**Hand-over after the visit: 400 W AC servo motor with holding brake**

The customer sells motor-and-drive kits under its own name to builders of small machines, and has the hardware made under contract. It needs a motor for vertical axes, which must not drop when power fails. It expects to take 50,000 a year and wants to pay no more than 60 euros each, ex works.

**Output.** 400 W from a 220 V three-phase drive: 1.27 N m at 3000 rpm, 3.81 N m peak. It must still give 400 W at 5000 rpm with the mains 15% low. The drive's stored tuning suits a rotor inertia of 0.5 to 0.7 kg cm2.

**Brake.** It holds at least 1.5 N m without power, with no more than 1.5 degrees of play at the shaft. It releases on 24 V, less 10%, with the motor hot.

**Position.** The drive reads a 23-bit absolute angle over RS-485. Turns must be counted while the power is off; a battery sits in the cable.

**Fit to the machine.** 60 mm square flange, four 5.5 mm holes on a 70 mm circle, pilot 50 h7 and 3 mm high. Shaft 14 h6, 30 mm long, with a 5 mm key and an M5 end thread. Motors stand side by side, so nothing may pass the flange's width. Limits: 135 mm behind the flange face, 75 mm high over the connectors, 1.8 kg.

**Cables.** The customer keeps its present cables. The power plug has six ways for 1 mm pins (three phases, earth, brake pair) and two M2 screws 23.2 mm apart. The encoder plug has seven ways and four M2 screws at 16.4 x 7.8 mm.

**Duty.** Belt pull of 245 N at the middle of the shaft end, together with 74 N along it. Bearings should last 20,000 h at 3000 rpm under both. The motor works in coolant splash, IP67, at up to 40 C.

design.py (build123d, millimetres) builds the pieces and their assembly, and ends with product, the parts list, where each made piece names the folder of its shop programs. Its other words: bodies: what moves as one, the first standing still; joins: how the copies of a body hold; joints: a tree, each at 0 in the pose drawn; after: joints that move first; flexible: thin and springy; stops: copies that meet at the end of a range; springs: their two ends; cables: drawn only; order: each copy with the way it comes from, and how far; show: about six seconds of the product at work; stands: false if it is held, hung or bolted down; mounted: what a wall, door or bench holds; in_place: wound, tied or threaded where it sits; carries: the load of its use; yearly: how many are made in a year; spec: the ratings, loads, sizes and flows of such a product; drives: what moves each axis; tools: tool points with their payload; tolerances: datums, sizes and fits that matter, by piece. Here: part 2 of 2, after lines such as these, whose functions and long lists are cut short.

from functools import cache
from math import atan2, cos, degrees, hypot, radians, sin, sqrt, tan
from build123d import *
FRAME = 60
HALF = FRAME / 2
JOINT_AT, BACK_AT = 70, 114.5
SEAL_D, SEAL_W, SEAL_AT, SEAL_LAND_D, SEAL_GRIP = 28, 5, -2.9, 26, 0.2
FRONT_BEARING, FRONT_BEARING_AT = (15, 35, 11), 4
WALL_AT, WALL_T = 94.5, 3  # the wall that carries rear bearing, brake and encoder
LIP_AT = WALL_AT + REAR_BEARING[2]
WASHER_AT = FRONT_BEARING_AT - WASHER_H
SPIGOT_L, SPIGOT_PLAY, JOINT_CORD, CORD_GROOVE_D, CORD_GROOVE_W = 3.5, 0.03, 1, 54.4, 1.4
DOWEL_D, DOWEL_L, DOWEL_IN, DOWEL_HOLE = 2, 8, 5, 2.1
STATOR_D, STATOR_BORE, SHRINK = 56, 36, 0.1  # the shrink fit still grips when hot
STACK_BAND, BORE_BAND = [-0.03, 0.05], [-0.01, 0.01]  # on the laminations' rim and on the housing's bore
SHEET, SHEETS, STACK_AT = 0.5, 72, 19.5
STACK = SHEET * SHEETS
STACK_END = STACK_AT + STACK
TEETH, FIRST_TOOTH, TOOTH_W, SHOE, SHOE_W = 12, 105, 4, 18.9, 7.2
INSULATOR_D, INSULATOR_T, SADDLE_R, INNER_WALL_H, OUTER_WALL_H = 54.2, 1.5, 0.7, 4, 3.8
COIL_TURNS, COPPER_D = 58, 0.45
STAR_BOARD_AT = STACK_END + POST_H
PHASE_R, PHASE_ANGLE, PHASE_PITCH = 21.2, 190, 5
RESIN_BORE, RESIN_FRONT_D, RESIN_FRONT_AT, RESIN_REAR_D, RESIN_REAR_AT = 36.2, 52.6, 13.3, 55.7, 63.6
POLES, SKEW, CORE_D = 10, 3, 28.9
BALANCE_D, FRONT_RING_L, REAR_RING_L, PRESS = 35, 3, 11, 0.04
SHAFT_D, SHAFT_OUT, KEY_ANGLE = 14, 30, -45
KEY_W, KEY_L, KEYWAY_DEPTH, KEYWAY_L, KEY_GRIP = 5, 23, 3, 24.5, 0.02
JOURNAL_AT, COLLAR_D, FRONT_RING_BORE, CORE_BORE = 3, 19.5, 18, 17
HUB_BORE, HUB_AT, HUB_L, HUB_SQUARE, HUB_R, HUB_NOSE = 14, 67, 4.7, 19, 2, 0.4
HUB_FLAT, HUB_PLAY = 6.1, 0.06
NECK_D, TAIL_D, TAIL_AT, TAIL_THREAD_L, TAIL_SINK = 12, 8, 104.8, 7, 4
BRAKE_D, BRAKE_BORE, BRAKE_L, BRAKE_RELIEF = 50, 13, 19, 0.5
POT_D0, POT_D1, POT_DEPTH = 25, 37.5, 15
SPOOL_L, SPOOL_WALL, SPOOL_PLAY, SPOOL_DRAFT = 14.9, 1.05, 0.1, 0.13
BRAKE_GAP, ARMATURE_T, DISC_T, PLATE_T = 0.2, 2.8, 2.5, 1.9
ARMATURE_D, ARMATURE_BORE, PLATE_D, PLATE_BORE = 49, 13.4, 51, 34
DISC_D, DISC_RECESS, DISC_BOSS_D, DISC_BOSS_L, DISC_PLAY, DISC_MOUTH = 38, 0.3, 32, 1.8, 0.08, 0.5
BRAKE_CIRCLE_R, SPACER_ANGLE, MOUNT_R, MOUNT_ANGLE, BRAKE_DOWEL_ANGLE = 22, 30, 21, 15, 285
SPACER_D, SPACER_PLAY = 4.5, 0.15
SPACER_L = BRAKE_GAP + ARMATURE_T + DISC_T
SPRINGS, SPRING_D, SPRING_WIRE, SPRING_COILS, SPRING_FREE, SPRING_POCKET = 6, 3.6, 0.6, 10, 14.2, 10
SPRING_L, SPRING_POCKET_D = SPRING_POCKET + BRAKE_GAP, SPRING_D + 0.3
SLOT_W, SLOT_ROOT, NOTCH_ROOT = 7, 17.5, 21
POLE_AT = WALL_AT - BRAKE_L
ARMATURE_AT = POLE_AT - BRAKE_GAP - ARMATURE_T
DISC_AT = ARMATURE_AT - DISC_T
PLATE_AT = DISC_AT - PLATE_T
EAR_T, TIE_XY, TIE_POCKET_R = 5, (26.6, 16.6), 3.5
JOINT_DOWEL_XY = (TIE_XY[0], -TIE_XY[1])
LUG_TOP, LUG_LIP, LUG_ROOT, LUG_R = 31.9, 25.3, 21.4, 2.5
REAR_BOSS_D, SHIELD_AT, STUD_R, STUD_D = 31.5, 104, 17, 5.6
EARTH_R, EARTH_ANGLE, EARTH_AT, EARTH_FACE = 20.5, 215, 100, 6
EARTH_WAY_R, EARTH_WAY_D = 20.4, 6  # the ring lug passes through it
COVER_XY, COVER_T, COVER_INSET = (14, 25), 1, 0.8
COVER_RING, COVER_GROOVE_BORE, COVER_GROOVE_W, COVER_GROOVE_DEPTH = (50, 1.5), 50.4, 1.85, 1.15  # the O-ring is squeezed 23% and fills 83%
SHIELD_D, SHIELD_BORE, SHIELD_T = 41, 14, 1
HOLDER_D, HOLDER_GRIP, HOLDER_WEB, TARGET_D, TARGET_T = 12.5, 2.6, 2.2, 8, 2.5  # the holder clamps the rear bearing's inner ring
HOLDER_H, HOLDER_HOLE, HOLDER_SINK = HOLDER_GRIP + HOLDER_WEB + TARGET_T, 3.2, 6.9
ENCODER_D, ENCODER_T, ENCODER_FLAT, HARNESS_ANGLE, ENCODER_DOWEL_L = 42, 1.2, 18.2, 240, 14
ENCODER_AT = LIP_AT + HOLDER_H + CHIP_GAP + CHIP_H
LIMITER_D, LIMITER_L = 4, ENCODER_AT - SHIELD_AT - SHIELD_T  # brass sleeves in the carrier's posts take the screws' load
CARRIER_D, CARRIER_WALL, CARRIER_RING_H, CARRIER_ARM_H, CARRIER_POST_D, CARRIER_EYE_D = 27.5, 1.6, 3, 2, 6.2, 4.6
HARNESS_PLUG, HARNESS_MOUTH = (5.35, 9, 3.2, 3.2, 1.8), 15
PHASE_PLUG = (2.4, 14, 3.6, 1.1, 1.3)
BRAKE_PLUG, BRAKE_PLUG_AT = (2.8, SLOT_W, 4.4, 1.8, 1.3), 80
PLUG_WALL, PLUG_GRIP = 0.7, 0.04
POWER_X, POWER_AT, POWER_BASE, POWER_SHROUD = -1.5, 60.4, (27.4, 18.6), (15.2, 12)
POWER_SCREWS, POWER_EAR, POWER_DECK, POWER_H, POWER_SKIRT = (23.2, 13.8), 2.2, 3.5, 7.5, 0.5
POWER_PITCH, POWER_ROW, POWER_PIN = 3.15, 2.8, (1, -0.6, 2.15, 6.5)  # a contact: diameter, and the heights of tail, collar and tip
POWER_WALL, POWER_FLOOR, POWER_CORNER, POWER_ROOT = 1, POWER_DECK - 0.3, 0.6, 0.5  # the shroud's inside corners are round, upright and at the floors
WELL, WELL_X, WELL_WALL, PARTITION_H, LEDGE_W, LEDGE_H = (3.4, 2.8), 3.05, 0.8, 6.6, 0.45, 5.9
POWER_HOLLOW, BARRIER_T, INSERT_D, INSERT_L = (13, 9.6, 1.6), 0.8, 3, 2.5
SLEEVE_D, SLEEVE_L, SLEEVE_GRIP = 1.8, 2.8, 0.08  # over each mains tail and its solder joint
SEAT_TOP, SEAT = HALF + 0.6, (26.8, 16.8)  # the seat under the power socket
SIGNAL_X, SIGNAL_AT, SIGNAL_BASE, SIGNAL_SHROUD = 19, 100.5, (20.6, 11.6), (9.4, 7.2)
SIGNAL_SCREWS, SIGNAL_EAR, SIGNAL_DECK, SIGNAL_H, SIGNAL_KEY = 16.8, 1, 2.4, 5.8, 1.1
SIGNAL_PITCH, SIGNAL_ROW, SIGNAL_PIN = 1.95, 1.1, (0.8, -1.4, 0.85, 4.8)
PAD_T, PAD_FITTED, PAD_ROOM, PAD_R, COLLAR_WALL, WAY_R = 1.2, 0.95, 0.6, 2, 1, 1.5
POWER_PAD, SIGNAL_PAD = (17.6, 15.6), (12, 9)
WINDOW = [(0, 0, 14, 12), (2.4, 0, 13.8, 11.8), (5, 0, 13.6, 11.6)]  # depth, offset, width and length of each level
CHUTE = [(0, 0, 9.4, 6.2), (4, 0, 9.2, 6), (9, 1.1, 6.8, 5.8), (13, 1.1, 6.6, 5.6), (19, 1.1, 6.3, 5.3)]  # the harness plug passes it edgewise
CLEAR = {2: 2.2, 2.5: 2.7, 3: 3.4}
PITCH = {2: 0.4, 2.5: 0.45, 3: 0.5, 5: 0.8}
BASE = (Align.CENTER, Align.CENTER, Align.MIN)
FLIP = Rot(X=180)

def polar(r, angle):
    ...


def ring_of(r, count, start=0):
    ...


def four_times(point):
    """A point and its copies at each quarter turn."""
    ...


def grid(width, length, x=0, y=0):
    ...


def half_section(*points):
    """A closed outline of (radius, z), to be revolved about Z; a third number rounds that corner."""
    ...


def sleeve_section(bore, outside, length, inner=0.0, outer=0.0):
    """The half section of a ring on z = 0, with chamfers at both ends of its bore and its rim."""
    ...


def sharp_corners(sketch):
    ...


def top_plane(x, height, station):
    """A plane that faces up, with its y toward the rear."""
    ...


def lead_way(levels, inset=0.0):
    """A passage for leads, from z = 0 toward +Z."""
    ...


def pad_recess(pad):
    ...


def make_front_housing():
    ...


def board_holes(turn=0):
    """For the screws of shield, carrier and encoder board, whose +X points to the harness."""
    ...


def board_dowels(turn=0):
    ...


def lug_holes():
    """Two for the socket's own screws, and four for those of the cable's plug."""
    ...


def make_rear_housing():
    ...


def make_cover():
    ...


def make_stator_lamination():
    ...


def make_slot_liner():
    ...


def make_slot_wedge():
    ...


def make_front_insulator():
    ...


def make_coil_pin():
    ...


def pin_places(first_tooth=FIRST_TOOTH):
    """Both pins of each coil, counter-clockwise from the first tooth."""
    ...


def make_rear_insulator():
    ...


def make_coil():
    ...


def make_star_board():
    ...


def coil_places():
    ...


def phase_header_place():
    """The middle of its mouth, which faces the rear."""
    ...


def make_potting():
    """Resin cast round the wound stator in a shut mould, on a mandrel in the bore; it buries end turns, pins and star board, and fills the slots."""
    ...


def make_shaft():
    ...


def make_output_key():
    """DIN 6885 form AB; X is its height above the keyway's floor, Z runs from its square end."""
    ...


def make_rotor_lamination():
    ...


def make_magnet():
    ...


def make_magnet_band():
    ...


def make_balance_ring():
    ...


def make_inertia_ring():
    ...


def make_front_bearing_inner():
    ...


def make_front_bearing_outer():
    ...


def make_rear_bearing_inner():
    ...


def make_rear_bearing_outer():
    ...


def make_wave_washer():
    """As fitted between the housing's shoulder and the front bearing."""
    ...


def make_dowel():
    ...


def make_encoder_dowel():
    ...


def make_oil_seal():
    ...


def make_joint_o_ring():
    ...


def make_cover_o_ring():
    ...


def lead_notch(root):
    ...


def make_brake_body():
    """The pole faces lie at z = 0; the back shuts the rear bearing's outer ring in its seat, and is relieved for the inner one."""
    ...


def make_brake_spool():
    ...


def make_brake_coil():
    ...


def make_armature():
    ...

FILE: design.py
def plate_outline():
    with BuildSketch() as outline:
        Circle(PLATE_D / 2)
        add(lead_notch(NOTCH_ROOT), mode=Mode.SUBTRACT)
        fillet(sharp_corners(outline.sketch), 1)
    return outline.sketch


def make_brake_plate():
    with BuildPart() as plate:
        extrude(plate_outline(), amount=PLATE_T)
        Hole(PLATE_BORE / 2)
        with PolarLocations(BRAKE_CIRCLE_R, 3, SPACER_ANGLE):
            Hole(CLEAR[2.5] / 2)
    return plate.part


def friction_disc_blank(stock):
    """The disc as moulded, with that stock on both friction faces; they bear only outside the plate's bore, and a boss lengthens its grip on the hub."""
    rim, ring, boss, top, floor = DISC_D / 2, PLATE_BORE / 2, DISC_BOSS_D / 2, DISC_T + stock, DISC_T - DISC_RECESS
    square, corner = HUB_SQUARE + DISC_PLAY - 2 * stock, HUB_R - 0.5
    with BuildPart() as disc:
        revolve(half_section(
            (0, -DISC_BOSS_L), (boss - 0.05, -DISC_BOSS_L), (boss, -stock), (rim, -stock), (rim - 0.05, top), (ring + stock, top), (ring - DISC_RECESS, floor), (0, floor)), Axis.Z)
        with BuildSketch(Plane.XY.offset(-DISC_BOSS_L)):
            RectangleRounded(square, square, corner)
        extrude(amount=DISC_BOSS_L + DISC_T, taper=1 if stock else 0, mode=Mode.SUBTRACT)
        # a chamfer finds the hub
        with BuildSketch(Plane.XY.offset(-DISC_BOSS_L)):
            RectangleRounded(square + 2 * (stock + DISC_MOUTH), square + 2 * (stock + DISC_MOUTH), corner + stock + DISC_MOUTH)
        extrude(amount=DISC_MOUTH + stock + 0.1, taper=45, mode=Mode.SUBTRACT)
    return disc.part


def make_friction_disc():
    return friction_disc_blank(0)


def hub_faces():
    with BuildSketch() as square:
        RectangleRounded(HUB_SQUARE, HUB_SQUARE, HUB_R, rotation=45)
    with BuildSketch() as hole:
        Circle(HUB_BORE / 2)
        with Locations((HUB_FLAT, 0)):
            Rectangle(HUB_BORE, HUB_BORE, align=(Align.MIN, Align.CENTER), mode=Mode.SUBTRACT)
    return square.sketch, hole.sketch


def make_brake_hub():
    square, hole = hub_faces()
    with BuildPart() as hub:
        extrude(square, amount=HUB_L - HUB_NOSE)
        # a tapered nose, inside a land, finds the disc
        with BuildSketch(Plane.XY.offset(HUB_L - HUB_NOSE)):
            RectangleRounded(HUB_SQUARE - 0.4, HUB_SQUARE - 0.4, HUB_R - 0.2, rotation=45)
        extrude(amount=HUB_NOSE, taper=45)
        extrude(hole, amount=HUB_L, mode=Mode.SUBTRACT)
    return hub.part


def make_brake_spacer():
    with BuildPart() as spacer:
        revolve(sleeve_section(CLEAR[2.5], SPACER_D, SPACER_L), Axis.Z)
    return spacer.part


def make_brake_spring():
    with BuildPart() as spring:
        revolve(sleeve_section(SPRING_D - 2 * SPRING_WIRE, SPRING_D, SPRING_L), Axis.Z)
    return spring.part


# ---------------------------------------------------------------- encoder

def make_shield():
    with BuildPart() as shield:
        revolve(sleeve_section(SHIELD_BORE, SHIELD_D, SHIELD_T), Axis.Z)
        with Locations(*board_holes()):
            Hole(CLEAR[2.5] / 2)
        with Locations(*board_dowels()):
            Hole(CLEAR[2] / 2)
    return shield.part


def holder_profile():
    """(radius, z) through the magnet holder's bore: the shaft's socket, the screw's seat, the magnet's pocket."""
    floor, pocket, hole, sink = HOLDER_GRIP + HOLDER_WEB, TARGET_D / 2 + 0.025, HOLDER_HOLE / 2, HOLDER_SINK / 2
    return [
        (TAIL_D / 2 + 0.3, 0), (TAIL_D / 2, 0.3), (TAIL_D / 2, HOLDER_GRIP), (hole, HOLDER_GRIP), (hole, floor - sink + hole), (sink, floor),
        (pocket, floor), (pocket, HOLDER_H - 0.3), (pocket + 0.3, HOLDER_H)]


def make_magnet_holder():
    top, r = HOLDER_H, HOLDER_D / 2
    with BuildPart() as holder:
        revolve(half_section(*holder_profile(), (r - 0.3, top), (r, top - 0.3), (r, 0.3), (r - 0.3, 0)), Axis.Z)
    return holder.part


def make_encoder_magnet():
    with BuildPart() as magnet:
        Cylinder(TARGET_D / 2, TARGET_T, align=BASE)
        chamfer(magnet.edges().filter_by(GeomType.CIRCLE), 0.2)
    return magnet.part


def make_limiter():
    with BuildPart() as limiter:
        revolve(sleeve_section(CLEAR[2.5], LIMITER_D, LIMITER_L), Axis.Z)
    return limiter.part


def make_encoder_carrier():
    r = CARRIER_D / 2
    with BuildPart() as carrier:
        revolve(half_section((r - CARRIER_WALL, 0), (r, 0), (r - 0.05, CARRIER_RING_H), (r - CARRIER_WALL + 0.05, CARRIER_RING_H)), Axis.Z)
        # arms, two of them with an eye for a dowel
        with BuildSketch():
            for x, y in board_holes() + board_dowels():
                with Locations(Rot(Z=degrees(atan2(y, x))) * Pos(r + 0.6, 0)):
                    Rectangle(3, 3)
            with Locations(*board_dowels()):
                Circle(CARRIER_EYE_D / 2)
        extrude(amount=CARRIER_ARM_H, taper=1)
        with Locations(*board_dowels()):
            Hole(CLEAR[2] / 2)
        # the posts end just short of the board
        with Locations(*board_holes()):
            Cone(CARRIER_POST_D / 2 + 0.15, CARRIER_POST_D / 2, LIMITER_L - 0.2, align=BASE)
            Hole(LIMITER_D / 2)
    return carrier.part


def make_encoder_board():
    with BuildPart() as board:
        with BuildSketch():
            Circle(ENCODER_D / 2)
            with Locations((ENCODER_FLAT, 0)):
                Rectangle(10, ENCODER_D, align=(Align.MIN, Align.CENTER), mode=Mode.SUBTRACT)
            with Locations(*board_holes()):
                Circle(CLEAR[2.5] / 2, mode=Mode.SUBTRACT)
            with Locations(*board_dowels()):
                Circle(DOWEL_HOLE / 2, mode=Mode.SUBTRACT)
        extrude(amount=ENCODER_T)
    return board.part


# ---------------------------------------------------------------- inner connectors; a plug enters toward -X, and the middle of the mouth is the origin

def plug_nose(width, height, grip=0.0):
    """The part of a plug that enters its header; a rib keys it."""
    with BuildSketch(Plane.YZ) as nose:
        Rectangle(width - 2 * PLUG_WALL + grip, height - 2 * PLUG_WALL)
        with Locations((0, height / 2 - PLUG_WALL)):
            Rectangle(2, PLUG_WALL)
    return nose.sketch


def header(length, width, height, inside, _):
    with BuildPart() as body:
        Box(length, width, height, align=(Align.MAX, Align.CENTER, Align.CENTER))
        extrude(plug_nose(width, height), amount=-inside, mode=Mode.SUBTRACT)
    return body.part


def plug(_, width, height, inside, outside):
    with BuildPart() as body:
        extrude(plug_nose(width, height, PLUG_GRIP), amount=-inside)
        Box(outside, width - 0.4, height - 0.2, align=(Align.MIN, Align.CENTER, Align.CENTER))
    return body.part


def make_harness_header():
    return header(*HARNESS_PLUG)


def make_harness_plug():
    return plug(*HARNESS_PLUG)


def make_phase_header():
    return header(*PHASE_PLUG)


def make_phase_plug():
    return plug(*PHASE_PLUG)


def make_brake_header():
    return header(*BRAKE_PLUG)


def make_brake_plug():
    return plug(*BRAKE_PLUG)


def make_earth_lug():
    with BuildPart() as lug:
        with BuildSketch():
            Circle(2.75)
            Rectangle(6, 2.6, align=(Align.MIN, Align.CENTER))
            Circle(3.2 / 2, mode=Mode.SUBTRACT)
        extrude(amount=0.6)
        with BuildSketch(Plane.YZ.offset(5)):
            with Locations((0, 1.3)):
                Circle(1.2)
                Circle(0.6, mode=Mode.SUBTRACT)
        extrude(amount=4)
    return lug.part


# ---------------------------------------------------------------- sockets; their Y points to the rear, Z up

def power_pins():
    """Earth, W, V and U in the rear row, the brake's two in the front row."""
    return [((k - 1.5) * POWER_PITCH, POWER_ROW) for k in range(4)] + [(side * POWER_PITCH, -POWER_ROW) for side in (-1, 1)]


def insert_places():
    return [Pos(side * POWER_SCREWS[0] / 2, 0) * FLIP for side in (-1, 1)]


def signal_pins():
    """Four in the rear row and three in the front row, alternating."""
    return [((k - 3) * SIGNAL_PITCH / 2, SIGNAL_ROW * (-1) ** k) for k in range(7)]


def contact_profile(d, tail, collar_at, tip):
    r, collar = d / 2, 0.8 * d
    return [(0, tail), (r, tail), (r, collar_at), (collar, collar_at), (collar, collar_at + d / 2), (r, collar_at + d / 2), (r, tip - 0.5 * d), (0.28 * d, tip), (0, tip)]


def make_power_contact():
    with BuildPart() as contact:
        revolve(half_section(*contact_profile(*POWER_PIN)), Axis.Z)
    return contact.part


def make_signal_contact():
    with BuildPart() as contact:
        revolve(half_section(*contact_profile(*SIGNAL_PIN)), Axis.Z)
    return contact.part


def make_tail_sleeve():
    with BuildPart() as sleeve:
        revolve(sleeve_section(POWER_PIN[0] - SLEEVE_GRIP, SLEEVE_D, SLEEVE_L), Axis.Z)
    return sleeve.part


def power_socket_hollows():
    """Underneath: the gasket's recess, room for the solder tails between barriers, and seats of the inserts that the plug's two screws reach"""
    with BuildPart() as hollows:
        add(pad_recess(POWER_PAD))
        with BuildSketch():
            RectangleRounded(*POWER_HOLLOW[:2], 1.5)
        extrude(amount=POWER_HOLLOW[2], taper=2)
        with BuildSketch():
            Rectangle(3.5 * POWER_PITCH, BARRIER_T)
            with GridLocations(POWER_PITCH, 0, 3, 1):
                Rectangle(BARRIER_T, POWER_ROW + 1.6, align=(Align.CENTER, Align.MIN))
        extrude(amount=POWER_HOLLOW[2], mode=Mode.SUBTRACT)
        with GridLocations(POWER_SCREWS[0], 0, 2, 1):
            Cylinder(INSERT_D / 2, INSERT_L, align=BASE)
    return hollows.part


def shroud_pocket(x, y, floor):
    """A pocket from the shroud's rim down to floor, over those spans of x and y, with all its corners round."""
    width, length = x[1] - x[0], y[1] - y[0]
    corner = min(POWER_CORNER, width / 2 - 0.05)
    with BuildPart() as pocket:
        with BuildSketch(Plane.XY.offset(POWER_H)):
            with Locations((x[0], y[0])):
                RectangleRounded(width, length, corner, align=Align.MIN)
        extrude(amount=floor - POWER_H, taper=0.5)
        fillet(pocket.edges().group_by(Axis.Z)[0], min(POWER_ROOT, corner - 0.1))
    return pocket.part


def shroud_pockets():
    """The mouth; behind the partition the mains' chamber with its ledge; in front a well round each brake contact, and slots beside the wells."""
    x, y = POWER_SHROUD[0] / 2 - POWER_WALL, POWER_SHROUD[1] / 2 - POWER_WALL
    well_y = (-POWER_ROW - WELL[1] / 2, -POWER_ROW + WELL[1] / 2)
    inner, outer, behind = WELL_X - WELL[0] / 2 - WELL_WALL, WELL_X + WELL[0] / 2 + WELL_WALL, well_y[1] + WELL_WALL
    return [
        shroud_pocket((-x, x), (-y, y), PARTITION_H),
        shroud_pocket((-x, x), (behind, y), LEDGE_H),
        shroud_pocket((-x, x), (behind, y - LEDGE_W), POWER_FLOOR),
        *[shroud_pocket((side * WELL_X - WELL[0] / 2, side * WELL_X + WELL[0] / 2), well_y, POWER_FLOOR) for side in (-1, 1)],
        *[shroud_pocket(span, (-y, well_y[1]), POWER_FLOOR) for span in ((-x, -outer), (-inner, inner), (outer, x))]]


@cache
def power_socket_body():
    """The moulding without the room that its contacts take."""
    half_x, half_y = POWER_BASE[0] / 2, POWER_BASE[1] / 2
    with BuildPart() as socket:
        with BuildSketch():
            RectangleRounded(*POWER_BASE, 2)
        extrude(amount=POWER_DECK, taper=1)
        # a skirt in front of the housing's seat, and one behind it
        with BuildSketch():
            RectangleRounded(*POWER_BASE, 2)
            Rectangle(POWER_BASE[0], SEAT[1] + 0.2, mode=Mode.SUBTRACT)
        extrude(amount=-POWER_SKIRT)
        # the corners are stepped down for the screw heads
        corner = [(7.2, half_y + 0.3), (10.6, 4.3), (half_x + 1, 4.3), (half_x + 1, half_y + 0.3)]
        for i, j in grid(2, 2):
            with BuildSketch(Plane.XY.offset(POWER_EAR)):
                Polygon(*[(i * x, j * y) for x, y in corner], align=None)
            extrude(amount=POWER_DECK, dir=(0, 0, 1), mode=Mode.SUBTRACT)
        # shroud
        with BuildSketch(Plane.XY.offset(POWER_DECK)):
            RectangleRounded(*POWER_SHROUD, 1.4)
        extrude(amount=POWER_H - POWER_DECK, taper=1)
        chamfer(socket.edges().group_by(Axis.Z)[-1], 0.25)
        for pocket in shroud_pockets():
            add(pocket, mode=Mode.SUBTRACT)
        add(power_socket_hollows(), mode=Mode.SUBTRACT)
        with Locations(*grid(*POWER_SCREWS)):
            Hole(CLEAR[2] / 2)
        with GridLocations(POWER_SCREWS[0], 0, 2, 1):
            Hole(CLEAR[2] / 2)
    return socket.part


def make_power_socket():
    with BuildPart() as socket:
        add(power_socket_body())
        with Locations(*power_pins()):
            add(make_power_contact(), mode=Mode.SUBTRACT)
    return socket.part


@cache
def encoder_socket_body():
    """The moulding without the room that its contacts take."""
    with BuildPart() as socket:
        with BuildSketch():
            RectangleRounded(*SIGNAL_BASE, 1.5)
        extrude(amount=SIGNAL_DECK, taper=1)
        with BuildSketch(Plane.XY.offset(SIGNAL_DECK)):
            RectangleRounded(*SIGNAL_SHROUD, 0.9)
        extrude(amount=SIGNAL_H - SIGNAL_DECK, taper=0.5)
        # the cavity's two rear corners are filled up to the rim, and key the plug
        with BuildSketch(Plane.XY.offset(SIGNAL_H)) as cavity:
            Rectangle(SIGNAL_SHROUD[0] - 1.7, SIGNAL_SHROUD[1] - 1.7)
            chamfer(cavity.vertices().group_by(Axis.Y)[-1], SIGNAL_KEY)
            fillet(cavity.vertices(), 0.3)
        extrude(amount=SIGNAL_DECK - 0.3 - SIGNAL_H, taper=0.5, mode=Mode.SUBTRACT)
        # the screw heads sink into notches, below the deck
        with BuildSketch(Plane.XY.offset(SIGNAL_EAR)):
            with GridLocations(SIGNAL_SCREWS + 4, 0, 2, 1):
                SlotCenterToCenter(4, 3.9)
        extrude(amount=SIGNAL_DECK, mode=Mode.SUBTRACT)
        with Locations(*lug_holes()):
            Hole(CLEAR[2] / 2)
    return socket.part


def make_encoder_socket():
    with BuildPart() as socket:
        add(encoder_socket_body())
        with Locations(*signal_pins()):
            add(make_signal_contact(), mode=Mode.SUBTRACT)
    return socket.part


def gasket_opening(levels):
    """The opening through a gasket, whose collar lines all but the last level of the way."""
    _, offset_x, width, length = levels[0]
    return Pos(Z=PAD_T) * lead_way([(-PAD_T, offset_x, width + 0.1, length + 0.1), *levels[:-1]], COLLAR_WALL)


def socket_gasket(pad, levels):
    """A flat seal whose collar, toward +Z, keeps the leads off the housing."""
    with BuildPart() as gasket:
        with BuildSketch():
            RectangleRounded(*pad, PAD_R)
        extrude(amount=PAD_T)
        add(Pos(Z=PAD_T) * lead_way(levels[:-1], 0.05))
        add(gasket_opening(levels), mode=Mode.SUBTRACT)
    return gasket.part


def make_power_gasket():
    return socket_gasket(POWER_PAD, WINDOW)


def make_encoder_gasket():
    return socket_gasket(SIGNAL_PAD, CHUTE)


def make_insert():
    with BuildPart() as insert:
        revolve(half_section((1, 0), (INSERT_D / 2, 0), (INSERT_D / 2, -INSERT_L), (1, -INSERT_L)), Axis.Z)
    return insert.part


# ---------------------------------------------------------------- screws

def shank_section(d, length):
    return half_section((0, 0), (d / 2, 0), (d / 2, 0.12 * d - length), (0.38 * d, -length), (0, -length))


def cap_screw(d, length, head, key):
    with BuildPart() as screw:
        revolve(shank_section(d, length), Axis.Z)
        revolve(half_section((0, 0), (head / 2, 0), (head / 2, 0.9 * d), (head / 2 - 0.085 * d, d), (0, d)), Axis.Z)
        with BuildSketch(Plane.XY.offset(d)):
            RegularPolygon(key / 2, 6, major_radius=False)
        extrude(amount=-0.55 * d, mode=Mode.SUBTRACT)
    return screw.part


def pan_screw(d, length, head, height, washers=()):
    """A cross-recessed pan head; washers: (diameter, thickness) of the captive ones, from the work upward."""
    with BuildPart() as screw:
        z = 0
        for diameter, thickness in washers:
            with Locations((0, 0, z)):
                Cylinder(diameter / 2, thickness, align=BASE)
            chamfer(screw.edges().group_by(Axis.Z)[-1], 0.1)
            z += thickness
        revolve(shank_section(d, length - z), Axis.Z)
        revolve(half_section((0, z), (head / 2, z), (head / 2, z + 0.8 * height, 0.35 * height), (0.25 * head, z + height), (0, z + height)), Axis.Z)
        for plane in (Plane.XZ, Plane.YZ):
            with BuildSketch(plane):
                Polygon((-0.32 * head, z + height), (-0.1 * head, z + 0.25 * height), (0.1 * head, z + 0.25 * height), (0.32 * head, z + height), align=None)
            extrude(amount=0.12 * d, both=True, mode=Mode.SUBTRACT)
    return screw.part


def make_tie_screw():
    return cap_screw(3, 10, 5.5, 2.5)


def make_brake_screw():
    return cap_screw(2.5, 8, 4.5, 2)


def make_plate_screw():
    return cap_screw(2.5, 12, 4.5, 2)


def make_encoder_screw():
    return pan_screw(2.5, 14, 5, 2.1)


def make_earth_screw():
    return pan_screw(3, 6, 5.5, 2, [(5.5, 0.5)])


def make_cover_screw():
    return pan_screw(2.5, 6, 4.2, 1.7, [(6, 0.5), (4.8, 0.6)])


def make_power_socket_screw():
    return pan_screw(2, 5, 3.5, 1.4, [(4, 0.3), (3.7, 0.5)])


def make_encoder_socket_screw():
    return pan_screw(2, 4, 3.5, 1.3)


def make_holder_screw():
    with BuildPart() as screw:
        revolve(shank_section(3, 8), Axis.Z)
        revolve(half_section((0, 0), (3.36, 0), (1.5, -1.86), (0, -1.86)), Axis.Z)
        with BuildSketch():
            RegularPolygon(1, 6, major_radius=False)
        extrude(amount=-1.3, mode=Mode.SUBTRACT)
    return screw.part


# ---------------------------------------------------------------- places

MOTOR = Location(Plane((0, 0, HALF), x_dir=(-1, 0, 0), z_dir=(0, 1, 0)))
ROTOR = MOTOR * Rot(Z=KEY_ANGLE)
POWER = MOTOR * top_plane(POWER_X, SEAT_TOP, POWER_AT).location
SIGNAL = MOTOR * top_plane(SIGNAL_X, LUG_TOP, SIGNAL_AT).location
PAD = Pos(Z=(PAD_T - PAD_FITTED) / 2) * FLIP
HARNESS = MOTOR * Rot(Z=HARNESS_ANGLE)
ENCODER = HARNESS * Pos(Z=ENCODER_AT + ENCODER_T) * FLIP
HARNESS_SEAT = HARNESS * Pos(HARNESS_MOUTH, 0, ENCODER_AT + ENCODER_T + HARNESS_PLUG[2] / 2)
PHASE_SEAT = MOTOR * phase_header_place()
BRAKE_SEAT = MOTOR * Plane((0, POT_D1 / 2 + BRAKE_PLUG[0], BRAKE_PLUG_AT), x_dir=(0, 1, 0), z_dir=(0, 0, 1)).location
EARTH = MOTOR * Rot(Z=EARTH_ANGLE) * Pos(EARTH_R, 0, EARTH_AT) * Rot(Z=-96)
STATOR = MOTOR * Rot(Z=FIRST_TOOTH)
SLOT_ANGLES = [360 * (k + 0.5) / TEETH for k in range(TEETH)]
SHEET_STATIONS = [STACK_AT + SHEET * k for k in range(SHEETS)]
SPOOL_AT = POLE_AT + POT_DEPTH - SPOOL_L


def at(station, xy=(0, 0), frame=MOTOR):
    return frame * Pos(*xy, station)


if __name__ == "__main__":
    stator_sheet, rotor_sheet = make_stator_lamination(), make_rotor_lamination()
    liner, wedge, coil, coil_pin, magnet = make_slot_liner(), make_slot_wedge(), make_coil(), make_coil_pin(), make_magnet()
    spring, spacer, insert, limiter = make_brake_spring(), make_brake_spacer(), make_insert(), make_limiter()
    power_contact, signal_contact, tail_sleeve = make_power_contact(), make_signal_contact(), make_tail_sleeve()
    tie_screw, brake_screw, plate_screw = make_tie_screw(), make_brake_screw(), make_plate_screw()
    encoder_screw, cover_screw = make_encoder_screw(), make_cover_screw()
    power_screw, signal_screw = make_power_socket_screw(), make_encoder_socket_screw()
    short_dowel, encoder_dowel = make_dowel(), make_encoder_dowel()
    assembly = Compound(children=[
        at(0) * make_front_housing(),  # Front housing-1
        at(JOINT_AT) * make_rear_housing(),  # Rear housing-1
        at(JOINT_AT - CORD_GROOVE_W / 2) * make_joint_o_ring(),  # Joint O-ring-1
        *[at(JOINT_AT + EAR_T, xy) * tie_screw for xy in four_times(TIE_XY)],  # Tie screw
        at(JOINT_AT - DOWEL_IN, JOINT_DOWEL_XY) * short_dowel,  # Dowel-1
        at(WALL_AT - DOWEL_IN, polar(MOUNT_R, BRAKE_DOWEL_ANGLE)) * short_dowel,  # Dowel-2
        at(BACK_AT - COVER_GROOVE_DEPTH / 2) * make_cover_o_ring(),  # Cover O-ring-1
        at(BACK_AT) * make_cover(),  # Cover-1
        *[at(BACK_AT + COVER_T, xy) * cover_screw for xy in four_times(COVER_XY)],  # Cover screw
        at(SEAL_AT) * make_oil_seal(),  # Oil seal-1
        at(FRONT_BEARING_AT) * make_front_bearing_outer(),  # Front bearing outer-1
        at(FRONT_BEARING_AT) * make_front_bearing_inner(),  # Front bearing inner-1
        at(WASHER_AT) * make_wave_washer(),  # Wave washer-1
        at(WALL_AT) * make_rear_bearing_outer(),  # Rear bearing outer-1
        at(WALL_AT) * make_rear_bearing_inner(),  # Rear bearing inner-1
        *[at(z, frame=STATOR) * stator_sheet for z in SHEET_STATIONS],  # Stator lamination
        *[at(STACK_AT - INSULATOR_T, frame=STATOR) * Rot(Z=angle) * liner for angle in SLOT_ANGLES],  # Slot liner
        *[at(STACK_AT - INSULATOR_T, frame=STATOR) * Rot(Z=angle) * wedge for angle in SLOT_ANGLES],  # Slot wedge
        at(STACK_AT, frame=STATOR) * FLIP * make_front_insulator(),  # Front insulator-1
        at(STACK_END, frame=STATOR) * make_rear_insulator(),  # Rear insulator-1
        *[at(STACK_END + INSULATOR_T, xy) * coil_pin for xy in pin_places()],  # Coil pin
        *[MOTOR * place * coil for place in coil_places()],  # Coil
        at(STAR_BOARD_AT) * make_star_board(),  # Star board-1
        PHASE_SEAT * make_phase_header(),  # Phase header-1
        PHASE_SEAT * make_phase_plug(),  # Phase plug-1
        MOTOR * make_potting(),  # Potting-1
        ROTOR * make_shaft(),  # Shaft-1
        at(KEYWAY_L - SHAFT_OUT - KEY_L, (SHAFT_D / 2 - KEYWAY_DEPTH, 0), ROTOR) * make_output_key(),  # Output key-1
        at(STACK_AT - FRONT_RING_L, frame=ROTOR) * make_balance_ring(),  # Balance ring-1
        *[at(z, frame=ROTOR) * rotor_sheet for z in SHEET_STATIONS[:SHEETS // 2]],  # Rotor lamination
        *[at(z + SHEET, frame=ROTOR) * FLIP * rotor_sheet for z in SHEET_STATIONS[SHEETS // 2:]],  # Rotor lamination

        *[at(STACK_AT + row * STACK / 2, frame=ROTOR) * Rot(Z=SKEW * (0.5 - row) + 360 * k / POLES) * magnet for row in (0, 1) for k in range(POLES)],  # Magnet
        at(STACK_AT) * make_magnet_band(),  # Magnet band-1
        at(STACK_END, frame=ROTOR) * make_inertia_ring(),  # Inertia ring-1
        at(HUB_AT, frame=ROTOR) * make_brake_hub(),  # Brake hub-1
        at(DISC_AT, frame=ROTOR) * Rot(Z=45) * make_friction_disc(),  # Friction disc-1
        at(POLE_AT) * make_brake_body(),  # Brake body-1
        at(SPOOL_AT) * make_brake_spool(),  # Brake spool-1
        at(SPOOL_AT) * make_brake_coil(),  # Brake coil-1
        BRAKE_SEAT * make_brake_header(),  # Brake header-1
        BRAKE_SEAT * make_brake_plug(),  # Brake plug-1
        *[at(POLE_AT - BRAKE_GAP, xy) * spring for xy in ring_of(BRAKE_CIRCLE_R, SPRINGS)],  # Brake spring
        at(ARMATURE_AT) * make_armature(),  # Armature-1
        *[at(DISC_AT, xy) * spacer for xy in ring_of(BRAKE_CIRCLE_R, 3, SPACER_ANGLE)],  # Brake spacer
        at(PLATE_AT) * make_brake_plate(),  # Brake plate-1
        *[at(PLATE_AT, xy) * FLIP * plate_screw for xy in ring_of(BRAKE_CIRCLE_R, 3, SPACER_ANGLE)],  # Plate screw
        *[at(WALL_AT + WALL_T, xy) * brake_screw for xy in ring_of(MOUNT_R, 3, MOUNT_ANGLE)],  # Brake screw
        EARTH * make_earth_lug(),  # Earth lug-1
        EARTH * Pos(Z=0.6) * make_earth_screw(),  # Earth screw-1
        at(LIP_AT) * make_magnet_holder(),  # Magnet holder-1
        at(LIP_AT + HOLDER_H - TARGET_T - 0.09) * make_holder_screw(),  # Holder screw-1
        at(LIP_AT + HOLDER_H - TARGET_T) * make_encoder_magnet(),  # Encoder magnet-1
        *[at(SHIELD_AT - DOWEL_IN, xy, HARNESS) * encoder_dowel for xy in board_dowels()],  # Encoder dowel
        at(SHIELD_AT, frame=HARNESS) * make_shield(),  # Shield-1
        at(SHIELD_AT + SHIELD_T, frame=HARNESS) * make_encoder_carrier(),  # Encoder carrier-1
        *[at(SHIELD_AT + SHIELD_T, xy, HARNESS) * limiter for xy in board_holes()],  # Limiter
        ENCODER * make_encoder_board(),  # Encoder board-1
        *[ENCODER * Pos(xy) * FLIP * encoder_screw for xy in board_holes()],  # Encoder screw
        HARNESS_SEAT * make_harness_header(),  # Harness header-1
        HARNESS_SEAT * make_harness_plug(),  # Harness plug-1
        POWER * Pos(Z=PAD_FITTED) * PAD * make_power_gasket(),  # Power gasket-1
        POWER * make_power_socket(),  # Power socket-1
        *[POWER * Pos(xy) * power_contact for xy in power_pins()],  # Power contact
        *[at(POWER_HOLLOW[2] - SLEEVE_L, xy, POWER) * tail_sleeve for xy in power_pins()[:4]],  # Tail sleeve
        *[POWER * place * insert for place in insert_places()],  # Insert
        *[at(POWER_EAR, xy, POWER) * power_screw for xy in grid(*POWER_SCREWS)],  # Power socket screw
        SIGNAL * PAD * make_encoder_gasket(),  # Encoder gasket-1
        SIGNAL * make_encoder_socket(),  # Encoder socket-1
        *[SIGNAL * Pos(xy) * signal_contact for xy in signal_pins()],  # Signal contact
        *[at(SIGNAL_EAR, (side * SIGNAL_SCREWS / 2, 0), SIGNAL) * signal_screw for side in (-1, 1)],  # Encoder socket screw
    ])


# ---------------------------------------------------------------- product

def copies(name, count, first=1):
    return [f"{name}-{k}" for k in range(first, first + count)]


def made(name, material, finish):
    return {name: {"folder": name.lower().replace(" ", "_"), "material": material, "finish": finish}}


def screw_thread(d, length):
    return [{"male": True, "d": d, "pitch": PITCH[d], "from": [0, 0, 0], "to": [0, 0, -length]}]


def world(frame, *xyz):
    return [round(v, 3) for v in (frame * Pos(*xyz)).position]


def lead(d, colour, *way):
    """A lead through points of (frame, place, direction)."""
    heading = lambda frame, to: [round(b - a, 3) for a, b in zip(world(frame, 0, 0, 0), world(frame, *Vector(to).normalized()))]
    return {"d": d, "finish": f"{colour} plastic", "through": [["housing", world(frame, *place), heading(frame, to)] for frame, place, to in way]}


def round_axis(r, angle, station, sense=1, climb=0):
    """A point of a lead that runs round the motor's axis."""
    return MOTOR, (*polar(r, angle), station), (*polar(sense, angle + 90), climb)


def mains_tail(pin):
    """A lead leaves its tail through the sleeve."""
    x, y = power_pins()[pin]
    return [(POWER, (x, y, z), (0, 0, -1)) for z in (POWER_PIN[1], POWER_HOLLOW[2] - SLEEVE_L)]


def phase_lead(pin, colour):
    """Down the window, and a quarter turn along the resin to the plug: slack to lift the plug."""
    x, lane, floor = POWER_X - power_pins()[pin][0], 1.1 * (pin - 2), RESIN_REAR_AT + 0.7
    start = degrees(atan2(RESIN_REAR_D / 2, x))
    return lead(
        1, colour, *mains_tail(pin), (MOTOR, (x - 0.2, 25.9, floor + 0.3), (-0.1, -1, 0.5)), round_axis(PHASE_R + 1.6 + lane, start + 28, floor + 0.1), round_axis(PHASE_R + 1.4 + lane, 153, floor),
        (PHASE_SEAT, (PHASE_PLUG[4] / 2, PHASE_PLUG[1] / 2 - 0.2, lane), (0, -1, 0)))


def brake_lead(pin, lane, colour):
    """Between two sleeves, and through the notches of plate and armature to the plug."""
    x, y = power_pins()[pin]
    swing = lane - POWER_X + x
    return lead(
        0.8, colour, (POWER, (x, y, POWER_PIN[1] + 0.2), (0, 1, -0.3)), (POWER, (x, POWER_ROW, -1.5), (0, 1, -0.5)), (MOTOR, (POWER_X - x + swing / 4, 26.4, 65.4), (swing / 5, -1, 0.4)),
        (MOTOR, (lane, NOTCH_ROOT + 1.6, PLATE_AT + 1), (0, -0.2, 1)), (BRAKE_SEAT, (BRAKE_PLUG[4] / 2, -lane, 0.1 - BRAKE_PLUG[2] / 2), (0, 0, 1)))


def coil_lead(lane, colour):
    """From the brake's header down to its coil."""
    return lead(
        0.8, colour, (BRAKE_SEAT, (-0.5, -lane, BRAKE_PLUG[2] / 2), (0, 0, 1)), (MOTOR, (lane, POT_D1 / 2 - 0.3, BRAKE_PLUG_AT + 6), (0, -1, 0.6)))


def earth_lead():
    """Over the brake's plug, through the wall, and a third of a turn to the lug: slack to thread it while the rear housing stands off."""
    x, over, above = POWER_X - power_pins()[0][0], BRAKE_D / 2 - 1, WALL_AT + WALL_T + 4
    return lead(
        1, "green", *mains_tail(0), (MOTOR, (x - 0.2, 26.2, 64.6), (-0.1, -1, 0.8)), (MOTOR, (2.2, over, PLATE_AT + 1), (0, 0, 1)), (MOTOR, (2.2, over, BRAKE_PLUG_AT + 4), (0, 0, 1)),
        (MOTOR, (0, EARTH_WAY_R + 0.6, WALL_AT + WALL_T / 2), (-0.1, 0, 1)), round_axis(21.8, 108, above), round_axis(21.8, 140, above), round_axis(21.8, 170, above),
        (EARTH, (8.5, 0, 1.3), (-1, 0, 0)))


def signal_lead(k, colour):
    """Down the lug, and nearly half a turn round the encoder to the plug on its back: slack to hold the plug outside."""
    x, y = signal_pins()[k]
    across, row, shift = k - 3, (-1) ** k * 0.35, CHUTE[-1][1]
    ring = [round_axis(22.2 + row, angle, station + 0.36 * across, -1, 0.06) for angle, station in ((15, 102.2), (-25, 103.4), (-60, 104.6), (-90, 106))]
    return lead(
        0.6, colour, (SIGNAL, (x, y, SIGNAL_PIN[1]), (0, 0, -1)), (SIGNAL, (shift + 0.45 * x, 0.4 * y, -9), (0, 0, -1)), (SIGNAL, (shift + 0.45 * x, 0.4 * y, -14), (0, 0, -1)), *ring,
        (HARNESS, (ENCODER_FLAT + 2, across, ENCODER_AT - 0.3), (0, 0, 1)), (HARNESS_SEAT, (HARNESS_PLUG[4], across, 0), (-1, 0, 0)))


FRONT, REAR, UP, DOWN = [0, -1, 0], [0, 1, 0], [0, 0, 1], [0, 0, -1]


def put(names, way=REAR, travel=30):
    return {"put": [names] if isinstance(names, str) else names, "from": way, "travel": travel}


def outward(frame, angle):
    return [round(b - a, 4) for a, b in zip(world(frame, 0, 0, 0), world(frame, *polar(100, angle), 0))]


def stacked(names):
    return [{"put": names[:1]}, *[put(name, REAR, 3) for name in names[1:]]]


STATOR_SHEETS, ROTOR_SHEETS = copies("Stator lamination", SHEETS), copies("Rotor lamination", SHEETS)
MAGNETS, COILS, COIL_PINS = copies("Magnet", 2 * POLES), copies("Coil", TEETH), copies("Coil pin", 2 * TEETH)
AXIS = [0, 0, HALF]

product = {
    "name": "AC servo motor 400 W with holding brake, 60 mm flange",
    "yearly": 50000,
    "pieces": {
        **made("Front housing", "aluminium A380", "aluminium"),
        **made("Rear housing", "aluminium A380", "#23252d paint"),
        **made("Cover", "steel DC01", "#23252d paint"),
        **made("Stator lamination", "electrical steel M400-50A", "steel"),
        **made("Rotor lamination", "electrical steel M400-50A", "steel"),
        **made("Front insulator", "PA6-GF30 V0", "#e8e0c8 plastic"),
        **made("Rear insulator", "PA6-GF30 V0", "#e8e0c8 plastic"),
        **made("Coil pin", "brass C260", "tin"),
        **made("Star board", "FR4", "green plastic"),
        **made("Shaft", "steel C45", "steel"),
        **made("Balance ring", "brass C360", "brass"),
        **made("Inertia ring", "brass C360", "brass"),
        **made("Brake hub", "sintered steel", "steel"),
        **made("Friction disc", "bakelite", "#4a3b30 plastic"),  # a phenolic brake lining with a static friction of 0.42 or more on dry steel
        **made("Brake body", "sintered steel", "blackened steel"),  # pure iron powder, for its magnetism
        **made("Brake spool", "PA6-GF30 V0", "#e8e0c8 plastic"),
        **made("Brake spring", "spring steel", "steel"),
        **made("Armature", "steel DC01", "steel"),
        **made("Brake spacer", "cold-heading steel C10C", "steel"),
        **made("Brake plate", "steel DC01", "steel"),
        **made("Shield", "steel DC01", "zinc steel"),
        **made("Magnet holder", "brass C360", "brass"),
        **made("Encoder carrier", "PBT-GF30", "black plastic"),
        **made("Encoder board", "FR4", "green plastic"),
        **made("Power socket", "PBT-GF30 V0", "#15161c plastic"),
        **made("Power contact", "brass C260", "gold"),
        **made("Power gasket", "rubber NBR", "black rubber"),
        **made("Encoder socket", "PBT-GF30 V0", "#15161c plastic"),
        **made("Signal contact", "brass C260", "gold"),
        **made("Encoder gasket", "rubber NBR", "black rubber"),
        "Coil": {"bought": f"enamelled copper wire {COPPER_D} mm class H grade 2, motor stator winding of {COIL_TURNS} turns", "material": "copper", "finish": "copper", "grams": 8.0},
        "Slot liner": {"bought": "aramid slot paper 0.18 mm, off the roll", "material": "paper", "finish": "#efe6d0 plastic", "grams": 0.2, "flexible": True},
        "Slot wedge": {"bought": "aramid slot closure strip 0.25 mm, creased, off the roll", "material": "paper", "finish": "#efe6d0 plastic", "grams": 0.05, "flexible": True},
        "Potting": {"bought": "filled epoxy potting resin class H, cast under vacuum", "material": "epoxy resin", "finish": "#2b2b2b plastic", "grams": 30},
        "Magnet": {"bought": "NdFeB arc magnet N48SH 18 x 8.2 x 3, nickel-plated", "material": "neodymium", "finish": "nickel", "grams": 3.1},
        "Magnet band": {"bought": "glass-fibre banding tape 0.15 mm, epoxy-impregnated", "material": "glass fibre", "finish": "#d8cfa0 plastic", "grams": 1.1},
        "Brake coil": {"bought": "enamelled copper wire 0.2 mm, solenoid winding of 1250 turns, 24 V 8.3 W", "material": "copper", "finish": "copper", "grams": 36},
        "Encoder magnet": {"bought": "NdFeB disc magnet 8 x 2.5, magnetised across", "material": "neodymium", "finish": "nickel", "grams": 0.9},
        # with C3 clearance the bearings keep their play when pressed on and warm
        "Front bearing outer": {"bought": "ball bearing 6202-2RS C3", "material": "bearing steel 100Cr6", "finish": "steel"},
        "Front bearing inner": {"bought": "ball bearing 6202-2RS C3", "material": "bearing steel 100Cr6", "finish": "steel"},
        "Rear bearing outer": {"bought": "ball bearing 6000-2RS C3", "material": "bearing steel 100Cr6", "finish": "steel"},
        "Rear bearing inner": {"bought": "ball bearing 6000-2RS C3", "material": "bearing steel 100Cr6", "finish": "steel"},
        "Wave washer": {"bought": "wave washer 34.5 x 28.5 x 0.35, free height 2, 85 N at 1.2", "material": "spring steel", "finish": "blackened steel", "flexible": True},
        "Oil seal": {"bought": "rotary shaft seal TC 14 x 28 x 5", "material": "rubber NBR", "finish": "black rubber", "grams": 4},
        "Joint O-ring": {"bought": "ORING 54x1"},
        "Cover O-ring": {"bought": "ORING 50x1.5"},
        "Output key": {"bought": "parallel key DIN 6885 C 5 x 5 x 23", "material": "steel C45", "finish": "steel"},
        "Dowel": {"bought": "ISO2338 2x8"},
        "Encoder dowel": {"bought": "ISO2338 2x14"},
        "Limiter": {"bought": "mould-in compression limiter 4 x 2.7 x 7, knurled", "material": "brass", "finish": "brass"},
        "Earth lug": {"bought": "crimp ring terminal M3, 0.2 to 0.5 mm2", "material": "copper", "finish": "tin"},
        "Tail sleeve": {"bought": "heat-shrink sleeve 600 V 125 C, cut to 2.8", "material": "HDPE", "finish": "black plastic", "grams": 0.01},
        "Harness header": {"bought": "connector header Molex Pico-Clasp 202396-0707, 105 C", "material": "PA6-GF30", "finish": "white plastic", "grams": 0.2},
        "Harness plug": {"bought": "connector plug Molex Pico-Clasp 501330-0700 with crimp contacts, 105 C", "material": "PA6-GF30", "finish": "white plastic", "grams": 0.1},
        "Phase header": {"bought": "keyed low connector header, 3 ways at 5 mm, 300 V 8 A 150 C", "material": "PPS-GF40", "finish": "white plastic", "grams": 0.3},
        "Phase plug": {"bought": "keyed low connector plug, 3 ways at 5 mm with crimp contacts, 300 V 8 A 150 C", "material": "PPS-GF40", "finish": "white plastic", "grams": 0.2},
        "Brake header": {"bought": "keyed low connector header, 2 ways, 50 V 2 A 150 C", "material": "PPS-GF40", "finish": "white plastic", "grams": 0.15},
        "Brake plug": {"bought": "keyed low connector plug, 2 ways with crimp contacts, 50 V 2 A 150 C", "material": "PPS-GF40", "finish": "white plastic", "grams": 0.1},
        "Insert": {"bought": "INSERT M2x2.5"},
        "Tie screw": {"bought": "ISO4762 M3x10", "finish": "blackened steel"},
        "Brake screw": {"bought": "ISO4762 M2.5x8"},
        "Plate screw": {"bought": "ISO4762 M2.5x12"},
        "Encoder screw": {"bought": "ISO7045 M2.5x14"},
        "Holder screw": {"bought": "ISO10642 M3x8", "finish": "stainless steel"},
        "Earth screw": {"bought": "pan head screw M3x6 with captive toothed washer", "material": "steel", "finish": "zinc steel", "threads": screw_thread(3, 5.5)},
        "Cover screw": {"bought": "pan head screw M2.5x6 with captive spring and plain washers", "material": "steel", "finish": "blackened steel", "threads": screw_thread(2.5, 4.9)},
        "Power socket screw": {"bought": "pan head screw M2x5 with captive spring and plain washers", "material": "stainless steel 304", "finish": "nickel", "threads": screw_thread(2, 4.2)},
        "Encoder socket screw": {"bought": "pan head screw JIS B1111 M2x4", "material": "stainless steel 304", "finish": "nickel", "threads": screw_thread(2, 4)},
    },
    "bodies": {
        "housing": ["Front housing-1"],
        # the friction disc turns with the rotor, but also floats along its hub when the brake lifts
        "rotor": [
            "Shaft-1", "Output key-1", "Front bearing inner-1", "Rear bearing inner-1", "Balance ring-1", "Inertia ring-1", *ROTOR_SHEETS, *MAGNETS,
            "Magnet band-1", "Brake hub-1", "Friction disc-1", "Magnet holder-1", "Holder screw-1", "Encoder magnet-1"],
        "armature": ["Armature-1"],
    },
    "joins": [
        # the sheets are bonded by their baking varnish
        *[[a, b, "glue"] for sheets in (STATOR_SHEETS, ROTOR_SHEETS) for a, b in zip(sheets, sheets[1:])],
        # the housing is warmed and shrunk onto the stack
        *[[sheet, "Front housing-1", "press"] for sheet in STATOR_SHEETS],
        # the resin bonds insulators, liners, wedges and coils
        ["Front insulator-1", STATOR_SHEETS[0], "glue"],
        ["Rear insulator-1", STATOR_SHEETS[-1], "glue"],
        *[[name, f"Slot {paper}-{k + 1}", "glue"] for k, name in enumerate(COILS) for paper in ("liner", "wedge")],
        *[["Potting-1", name, "glue"] for name in ("Front insulator-1", "Rear insulator-1", *COILS)],
        *[["Rear insulator-1", pin, "overmould"] for pin in COIL_PINS],
        *[[pin, name, "solder"] for k, pin in enumerate(COIL_PINS) for name in (COILS[k // 2], "Star board-1")],
        ["Phase header-1", "Star board-1", "solder"],
        *[[name, ring, "glue"] for ring, row in (("Balance ring-1", MAGNETS[:POLES]), ("Inertia ring-1", MAGNETS[POLES:])) for name in row],
        ["Magnet band-1", "Magnet-1", "glue"],
        *[[name, "Shaft-1", "press"] for name in ("Balance ring-1", "Inertia ring-1", "Front bearing inner-1", "Rear bearing inner-1", "Output key-1")],
        # retaining compound takes up the play of core, hub and magnet holder, whichever way the shaft turns
        *[[name, "Shaft-1", "glue"] for name in (*ROTOR_SHEETS, "Brake hub-1", "Magnet holder-1")],
        ["Encoder magnet-1", "Magnet holder-1", "glue"],
        ["Oil seal-1", "Front housing-1", "press"],
        ["Dowel-1", "Front housing-1", "press"],
        ["Dowel-2", "Brake body-1", "press"],
        *[[name, "Rear housing-1", "press"] for name in copies("Encoder dowel", 2)],
        *[["Encoder carrier-1", name, "overmould"] for name in copies("Limiter", 3)],
        # the brake's coil and its header are potted
        ["Brake header-1", "Brake body-1", "glue"],
        ["Brake coil-1", "Brake spool-1", "glue"],
        ["Brake spool-1", "Brake body-1", "glue"],
        # thread locker on every screw that has no spring washer
        ["Holder screw-1", "Shaft-1", "glue"],
        *[[screw, "Front housing-1", "glue"] for screw in copies("Tie screw", 4)],
        *[[screw, "Brake body-1", "glue"] for screw in copies("Brake screw", 3) + copies("Plate screw", 3)],
        *[[screw, "Rear housing-1", "glue"] for screw in copies("Encoder screw", 3) + copies("Encoder socket screw", 2)],
        ["Harness header-1", "Encoder board-1", "solder"],
        # each plug is held by its friction lock
        *[[f"{name} plug-1", f"{name} header-1", "press"] for name in ("Harness", "Phase", "Brake")],
        # the sleeves are shrunk on
        *[[f"Tail sleeve-{k}", f"Power contact-{k}", "press"] for k in range(1, 5)],
        *[["Power socket-1", name, "overmould"] for name in copies("Power contact", 6) + copies("Insert", 2)],
        *[["Encoder socket-1", name, "overmould"] for name in copies("Signal contact", 7)],
    ],
    "joints": [
        # the brake's coil lifts the armature; it is no axis, and has no line under drives
        {"name": "brake", "type": "slide", "on": "housing", "moves": "armature", "at": [0, ARMATURE_AT, HALF], "axis": REAR, "range": [0, BRAKE_GAP]},
        {"name": "shaft", "type": "hinge", "on": "housing", "moves": "rotor", "at": AXIS, "axis": FRONT, "after": {"brake": BRAKE_GAP}},
    ],
    "stops": [
        {"joint": "brake", "at": 0, "between": ["Armature-1", "Friction disc-1"]},
        {"joint": "brake", "at": BRAKE_GAP, "between": ["Armature-1", "Brake body-1"]},
    ],
    "springs": [
        {"copy": f"Brake spring-{k + 1}", "from": ["armature", world(MOTOR, *xy, POLE_AT - BRAKE_GAP)], "to": ["housing", world(MOTOR, *xy, POLE_AT + SPRING_POCKET)]}
        for k, xy in enumerate(ring_of(BRAKE_CIRCLE_R, SPRINGS))],
    "drives": [
        {"joint": "shaft", "by": ["Coil-1", "Magnet-1"], "rated": 1.27, "peak": 3.81, "speed": 30000, "brake": True},
    ],
    "tools": [{"on": "Shaft-1", "at": [0, -SHAFT_OUT / 2, HALF], "payload_kg": 25}],
    # All rails come from the drive in its cabinet, which also holds the fuses, the overload guard, the brake's relay and the stop circuit.
    # Motor: 3 x 220 V, 2.4 A, 7.8 A peak; power socket U, V, W -> sleeved tails -> 0.25 mm2 ETFE leads -> phase plug -> star board -> four coils a phase.
    # Earth: power socket -> 0.25 mm2 lead -> ring lug on a bare, milled boss of the rear housing -> bare joint faces, spigot and tie screws -> front housing.
    # Brake: 24 V, 0.35 A; the power socket's front row -> two 600 V ETFE leads -> brake plug -> brake coil.
    # Encoder: 5 V, 0.1 A, and 3.6 V from the battery; encoder socket -> shield, 0 V, 5 V, B, A, battery minus and plus -> plug on the encoder board.
    "cables": [
        *[phase_lead(pin, colour) for pin, colour in ((3, "red"), (2, "white"), (1, "black"))],
        earth_lead(),
        *[way for pin, lane, colour in ((4, 0.6, "brown"), (5, -1.4, "blue")) for way in (brake_lead(pin, lane, colour), coil_lead(lane, colour))],
        *[signal_lead(k, colour) for k, colour in enumerate(("grey", "black", "red", "blue", "white", "brown", "orange"))],
    ],
    "order": [
        {"group": "stator", "steps": [
            *stacked(STATOR_SHEETS),
            put(copies("Slot liner", TEETH), REAR, 40),
            put("Front insulator-1", FRONT, 6),
            {"group": "rear insulator", "steps": [{"put": COIL_PINS}, put("Rear insulator-1", REAR, 8)]},
            put("@rear insulator", REAR, 6),
            *[{"put": [name], "in_place": "wound"} for name in COILS],
            put(copies("Slot wedge", TEETH), FRONT, 45),
            {"group": "star board", "steps": [{"put": ["Star board-1"]}, put("Phase header-1", REAR, 10)]},
            put("@star board", REAR, 10),
            {"put": ["Potting-1"], "in_place": "poured"}]},
        {"group": "brake", "steps": [
            {"put": ["Brake body-1"]},
            put("Dowel-2", REAR, 10),
            {"group": "brake coil", "steps": [{"put": ["Brake spool-1"]}, {"put": ["Brake coil-1"], "in_place": "wound"}]},
            put("@brake coil", FRONT, 20),
            put("Brake header-1", UP, 10),
            put(copies("Brake spring", SPRINGS), FRONT, 15),
            put("Armature-1", FRONT, 15),
            put(copies("Brake spacer", 3), FRONT, 15),
            put("Friction disc-1", FRONT, 15),
            put("Brake plate-1", FRONT, 15),
            put(copies("Plate screw", 3), FRONT, 20)]},
        {"group": "rotor", "steps": [
            {"put": ["Shaft-1"]},
            put("Balance ring-1", REAR, 90),
            {"group": "core", "steps": stacked(ROTOR_SHEETS)},
            put("@core", REAR, 90),
            put("Inertia ring-1", REAR, 50),
            *[put(name, outward(ROTOR, SKEW * (0.5 - k // POLES) + 360 * k / POLES), 10) for k, name in enumerate(MAGNETS)],
            {"put": ["Magnet band-1"], "in_place": "wound"},
            put("Brake hub-1", REAR, 45),
            # each bearing is pressed on by its inner ring, with the shaft's other end on the anvil
            put(["Front bearing outer-1", "Front bearing inner-1"], FRONT, 50),
            # the brake, lifted by 24 V, goes over the hub in plain view; it hangs there by its disc, and the rear bearing keeps it on
            put("@brake", REAR, 40),
            put(["Rear bearing outer-1", "Rear bearing inner-1"], REAR, 15)]},
        {"group": "rear end", "steps": [{"put": ["Rear housing-1"]}, put(copies("Encoder dowel", 2), REAR, 20), put("Joint O-ring-1", FRONT, 10)]},
        {"group": "carrier", "steps": [{"put": copies("Limiter", 3)}, put("Encoder carrier-1", REAR, 10)]},
        {"group": "encoder", "steps": [{"put": ["Encoder board-1"]}, put("Harness header-1", REAR, 10)]},
        # each socket gets its leads on the bench: they are threaded through the gasket and soldered, and bring their plugs and the lug
        {"group": "power socket", "steps": [
            {"put": copies("Power contact", 6) + copies("Insert", 2)}, put("Power socket-1", UP, 10), put(copies("Tail sleeve", 4), DOWN, 8), put("Power gasket-1", DOWN, 8)]},
        {"group": "encoder socket", "steps": [{"put": copies("Signal contact", 7)}, put("Encoder socket-1", UP, 10), put("Encoder gasket-1", DOWN, 8)]},
        # the housing is warmed for the stator alone, and is cold again when the rotor brings the bearings
        {"put": ["Front housing-1"]},
        put("@stator", REAR, 62),
        put("Dowel-1", REAR, 10),
        # the power socket's plugs go down the window, and are taken at the open rear
        put("@power socket", UP, 15),
        put(copies("Power socket screw", 4), UP, 15),
        put("Phase plug-1", REAR, 10),
        put("Wave washer-1", REAR, 70),
        # a collet, centred on the pilot, draws the rotor in by its output end and holds it on the axis until the rear housing is bolted
        put("@rotor", REAR, 105),
        put("Brake plug-1", UP, 10),
        put("@rear end", REAR, 45),
        put(copies("Tie screw", 4), REAR, 55),
        put(copies("Brake screw", 3)),
        put("Earth lug-1"),
        put("Earth screw-1"),
        put("@encoder socket", UP, 20),
        put(copies("Encoder socket screw", 2), UP, 15),
        put("Magnet holder-1"),
        put("Holder screw-1"),
        put("Encoder magnet-1"),
        put("Shield-1"),
        put("@carrier"),
        put("@encoder"),
        put(copies("Encoder screw", 3)),
        {"put": ["Harness plug-1"], "path": [[round(v / 25, 3) for v in outward(HARNESS, 0)], [0, 15, 0]]},
        put("Cover O-ring-1"),
        put("Cover-1"),
        put(copies("Cover screw", 4)),
        put("Oil seal-1", FRONT, 35),
        put("Output key-1", outward(ROTOR, 0), 10),
    ],
    "show": [
        {"move": {"brake": BRAKE_GAP}, "seconds": 0.4},
        {"move": {"shaft": 90}, "seconds": 0.7},
        {"move": {"shaft": 180}, "seconds": 0.7},
        {"move": {"shaft": 1080}, "seconds": 2.2},
        {"move": {"shaft": 720}, "seconds": 1.6},
        {"move": {"brake": 0}, "seconds": 0.4},
    ],
    # aluminium and brass grow more than steel, so their shrink and press fits are held closely
    "tolerances": {
        "Stator lamination": {"features": [{"at": [0, (STATOR_D + SHRINK) / 2, SHEET / 2], "size": STACK_BAND}]},
        "Front housing": {"features": [{"at": [0, -STATOR_D / 2, STACK_AT + STACK / 2], "size": BORE_BAND}]},
        "Balance ring": {"features": [{"at": [0, (FRONT_RING_BORE - PRESS) / 2, FRONT_RING_L / 2], "size": "JS7"}]},
        "Inertia ring": {"features": [{"at": [0, (CORE_BORE - PRESS) / 2, REAR_RING_L / 2], "size": "JS7"}]},
    },
    "carries": [{"on": ["Shaft-1"], "newtons": 245}],
    "stands": False,
    "mounted": ["Front housing-1"],
    "spec": {
        "size": [FRAME, 148, 68], "grams": 1550, "volts": 220, "watts": 400, "ip": 67,
        "mates": [["Front housing-1", "PCD 70"], ["Shaft-1", "M5"]],
        "loads": [{"on": "Shaft-1", "newtons": 74, "way": REAR, "at": [0, -SHAFT_OUT, HALF]}, {"joint": "shaft", "newton_metres": 3.81}],
    },
}
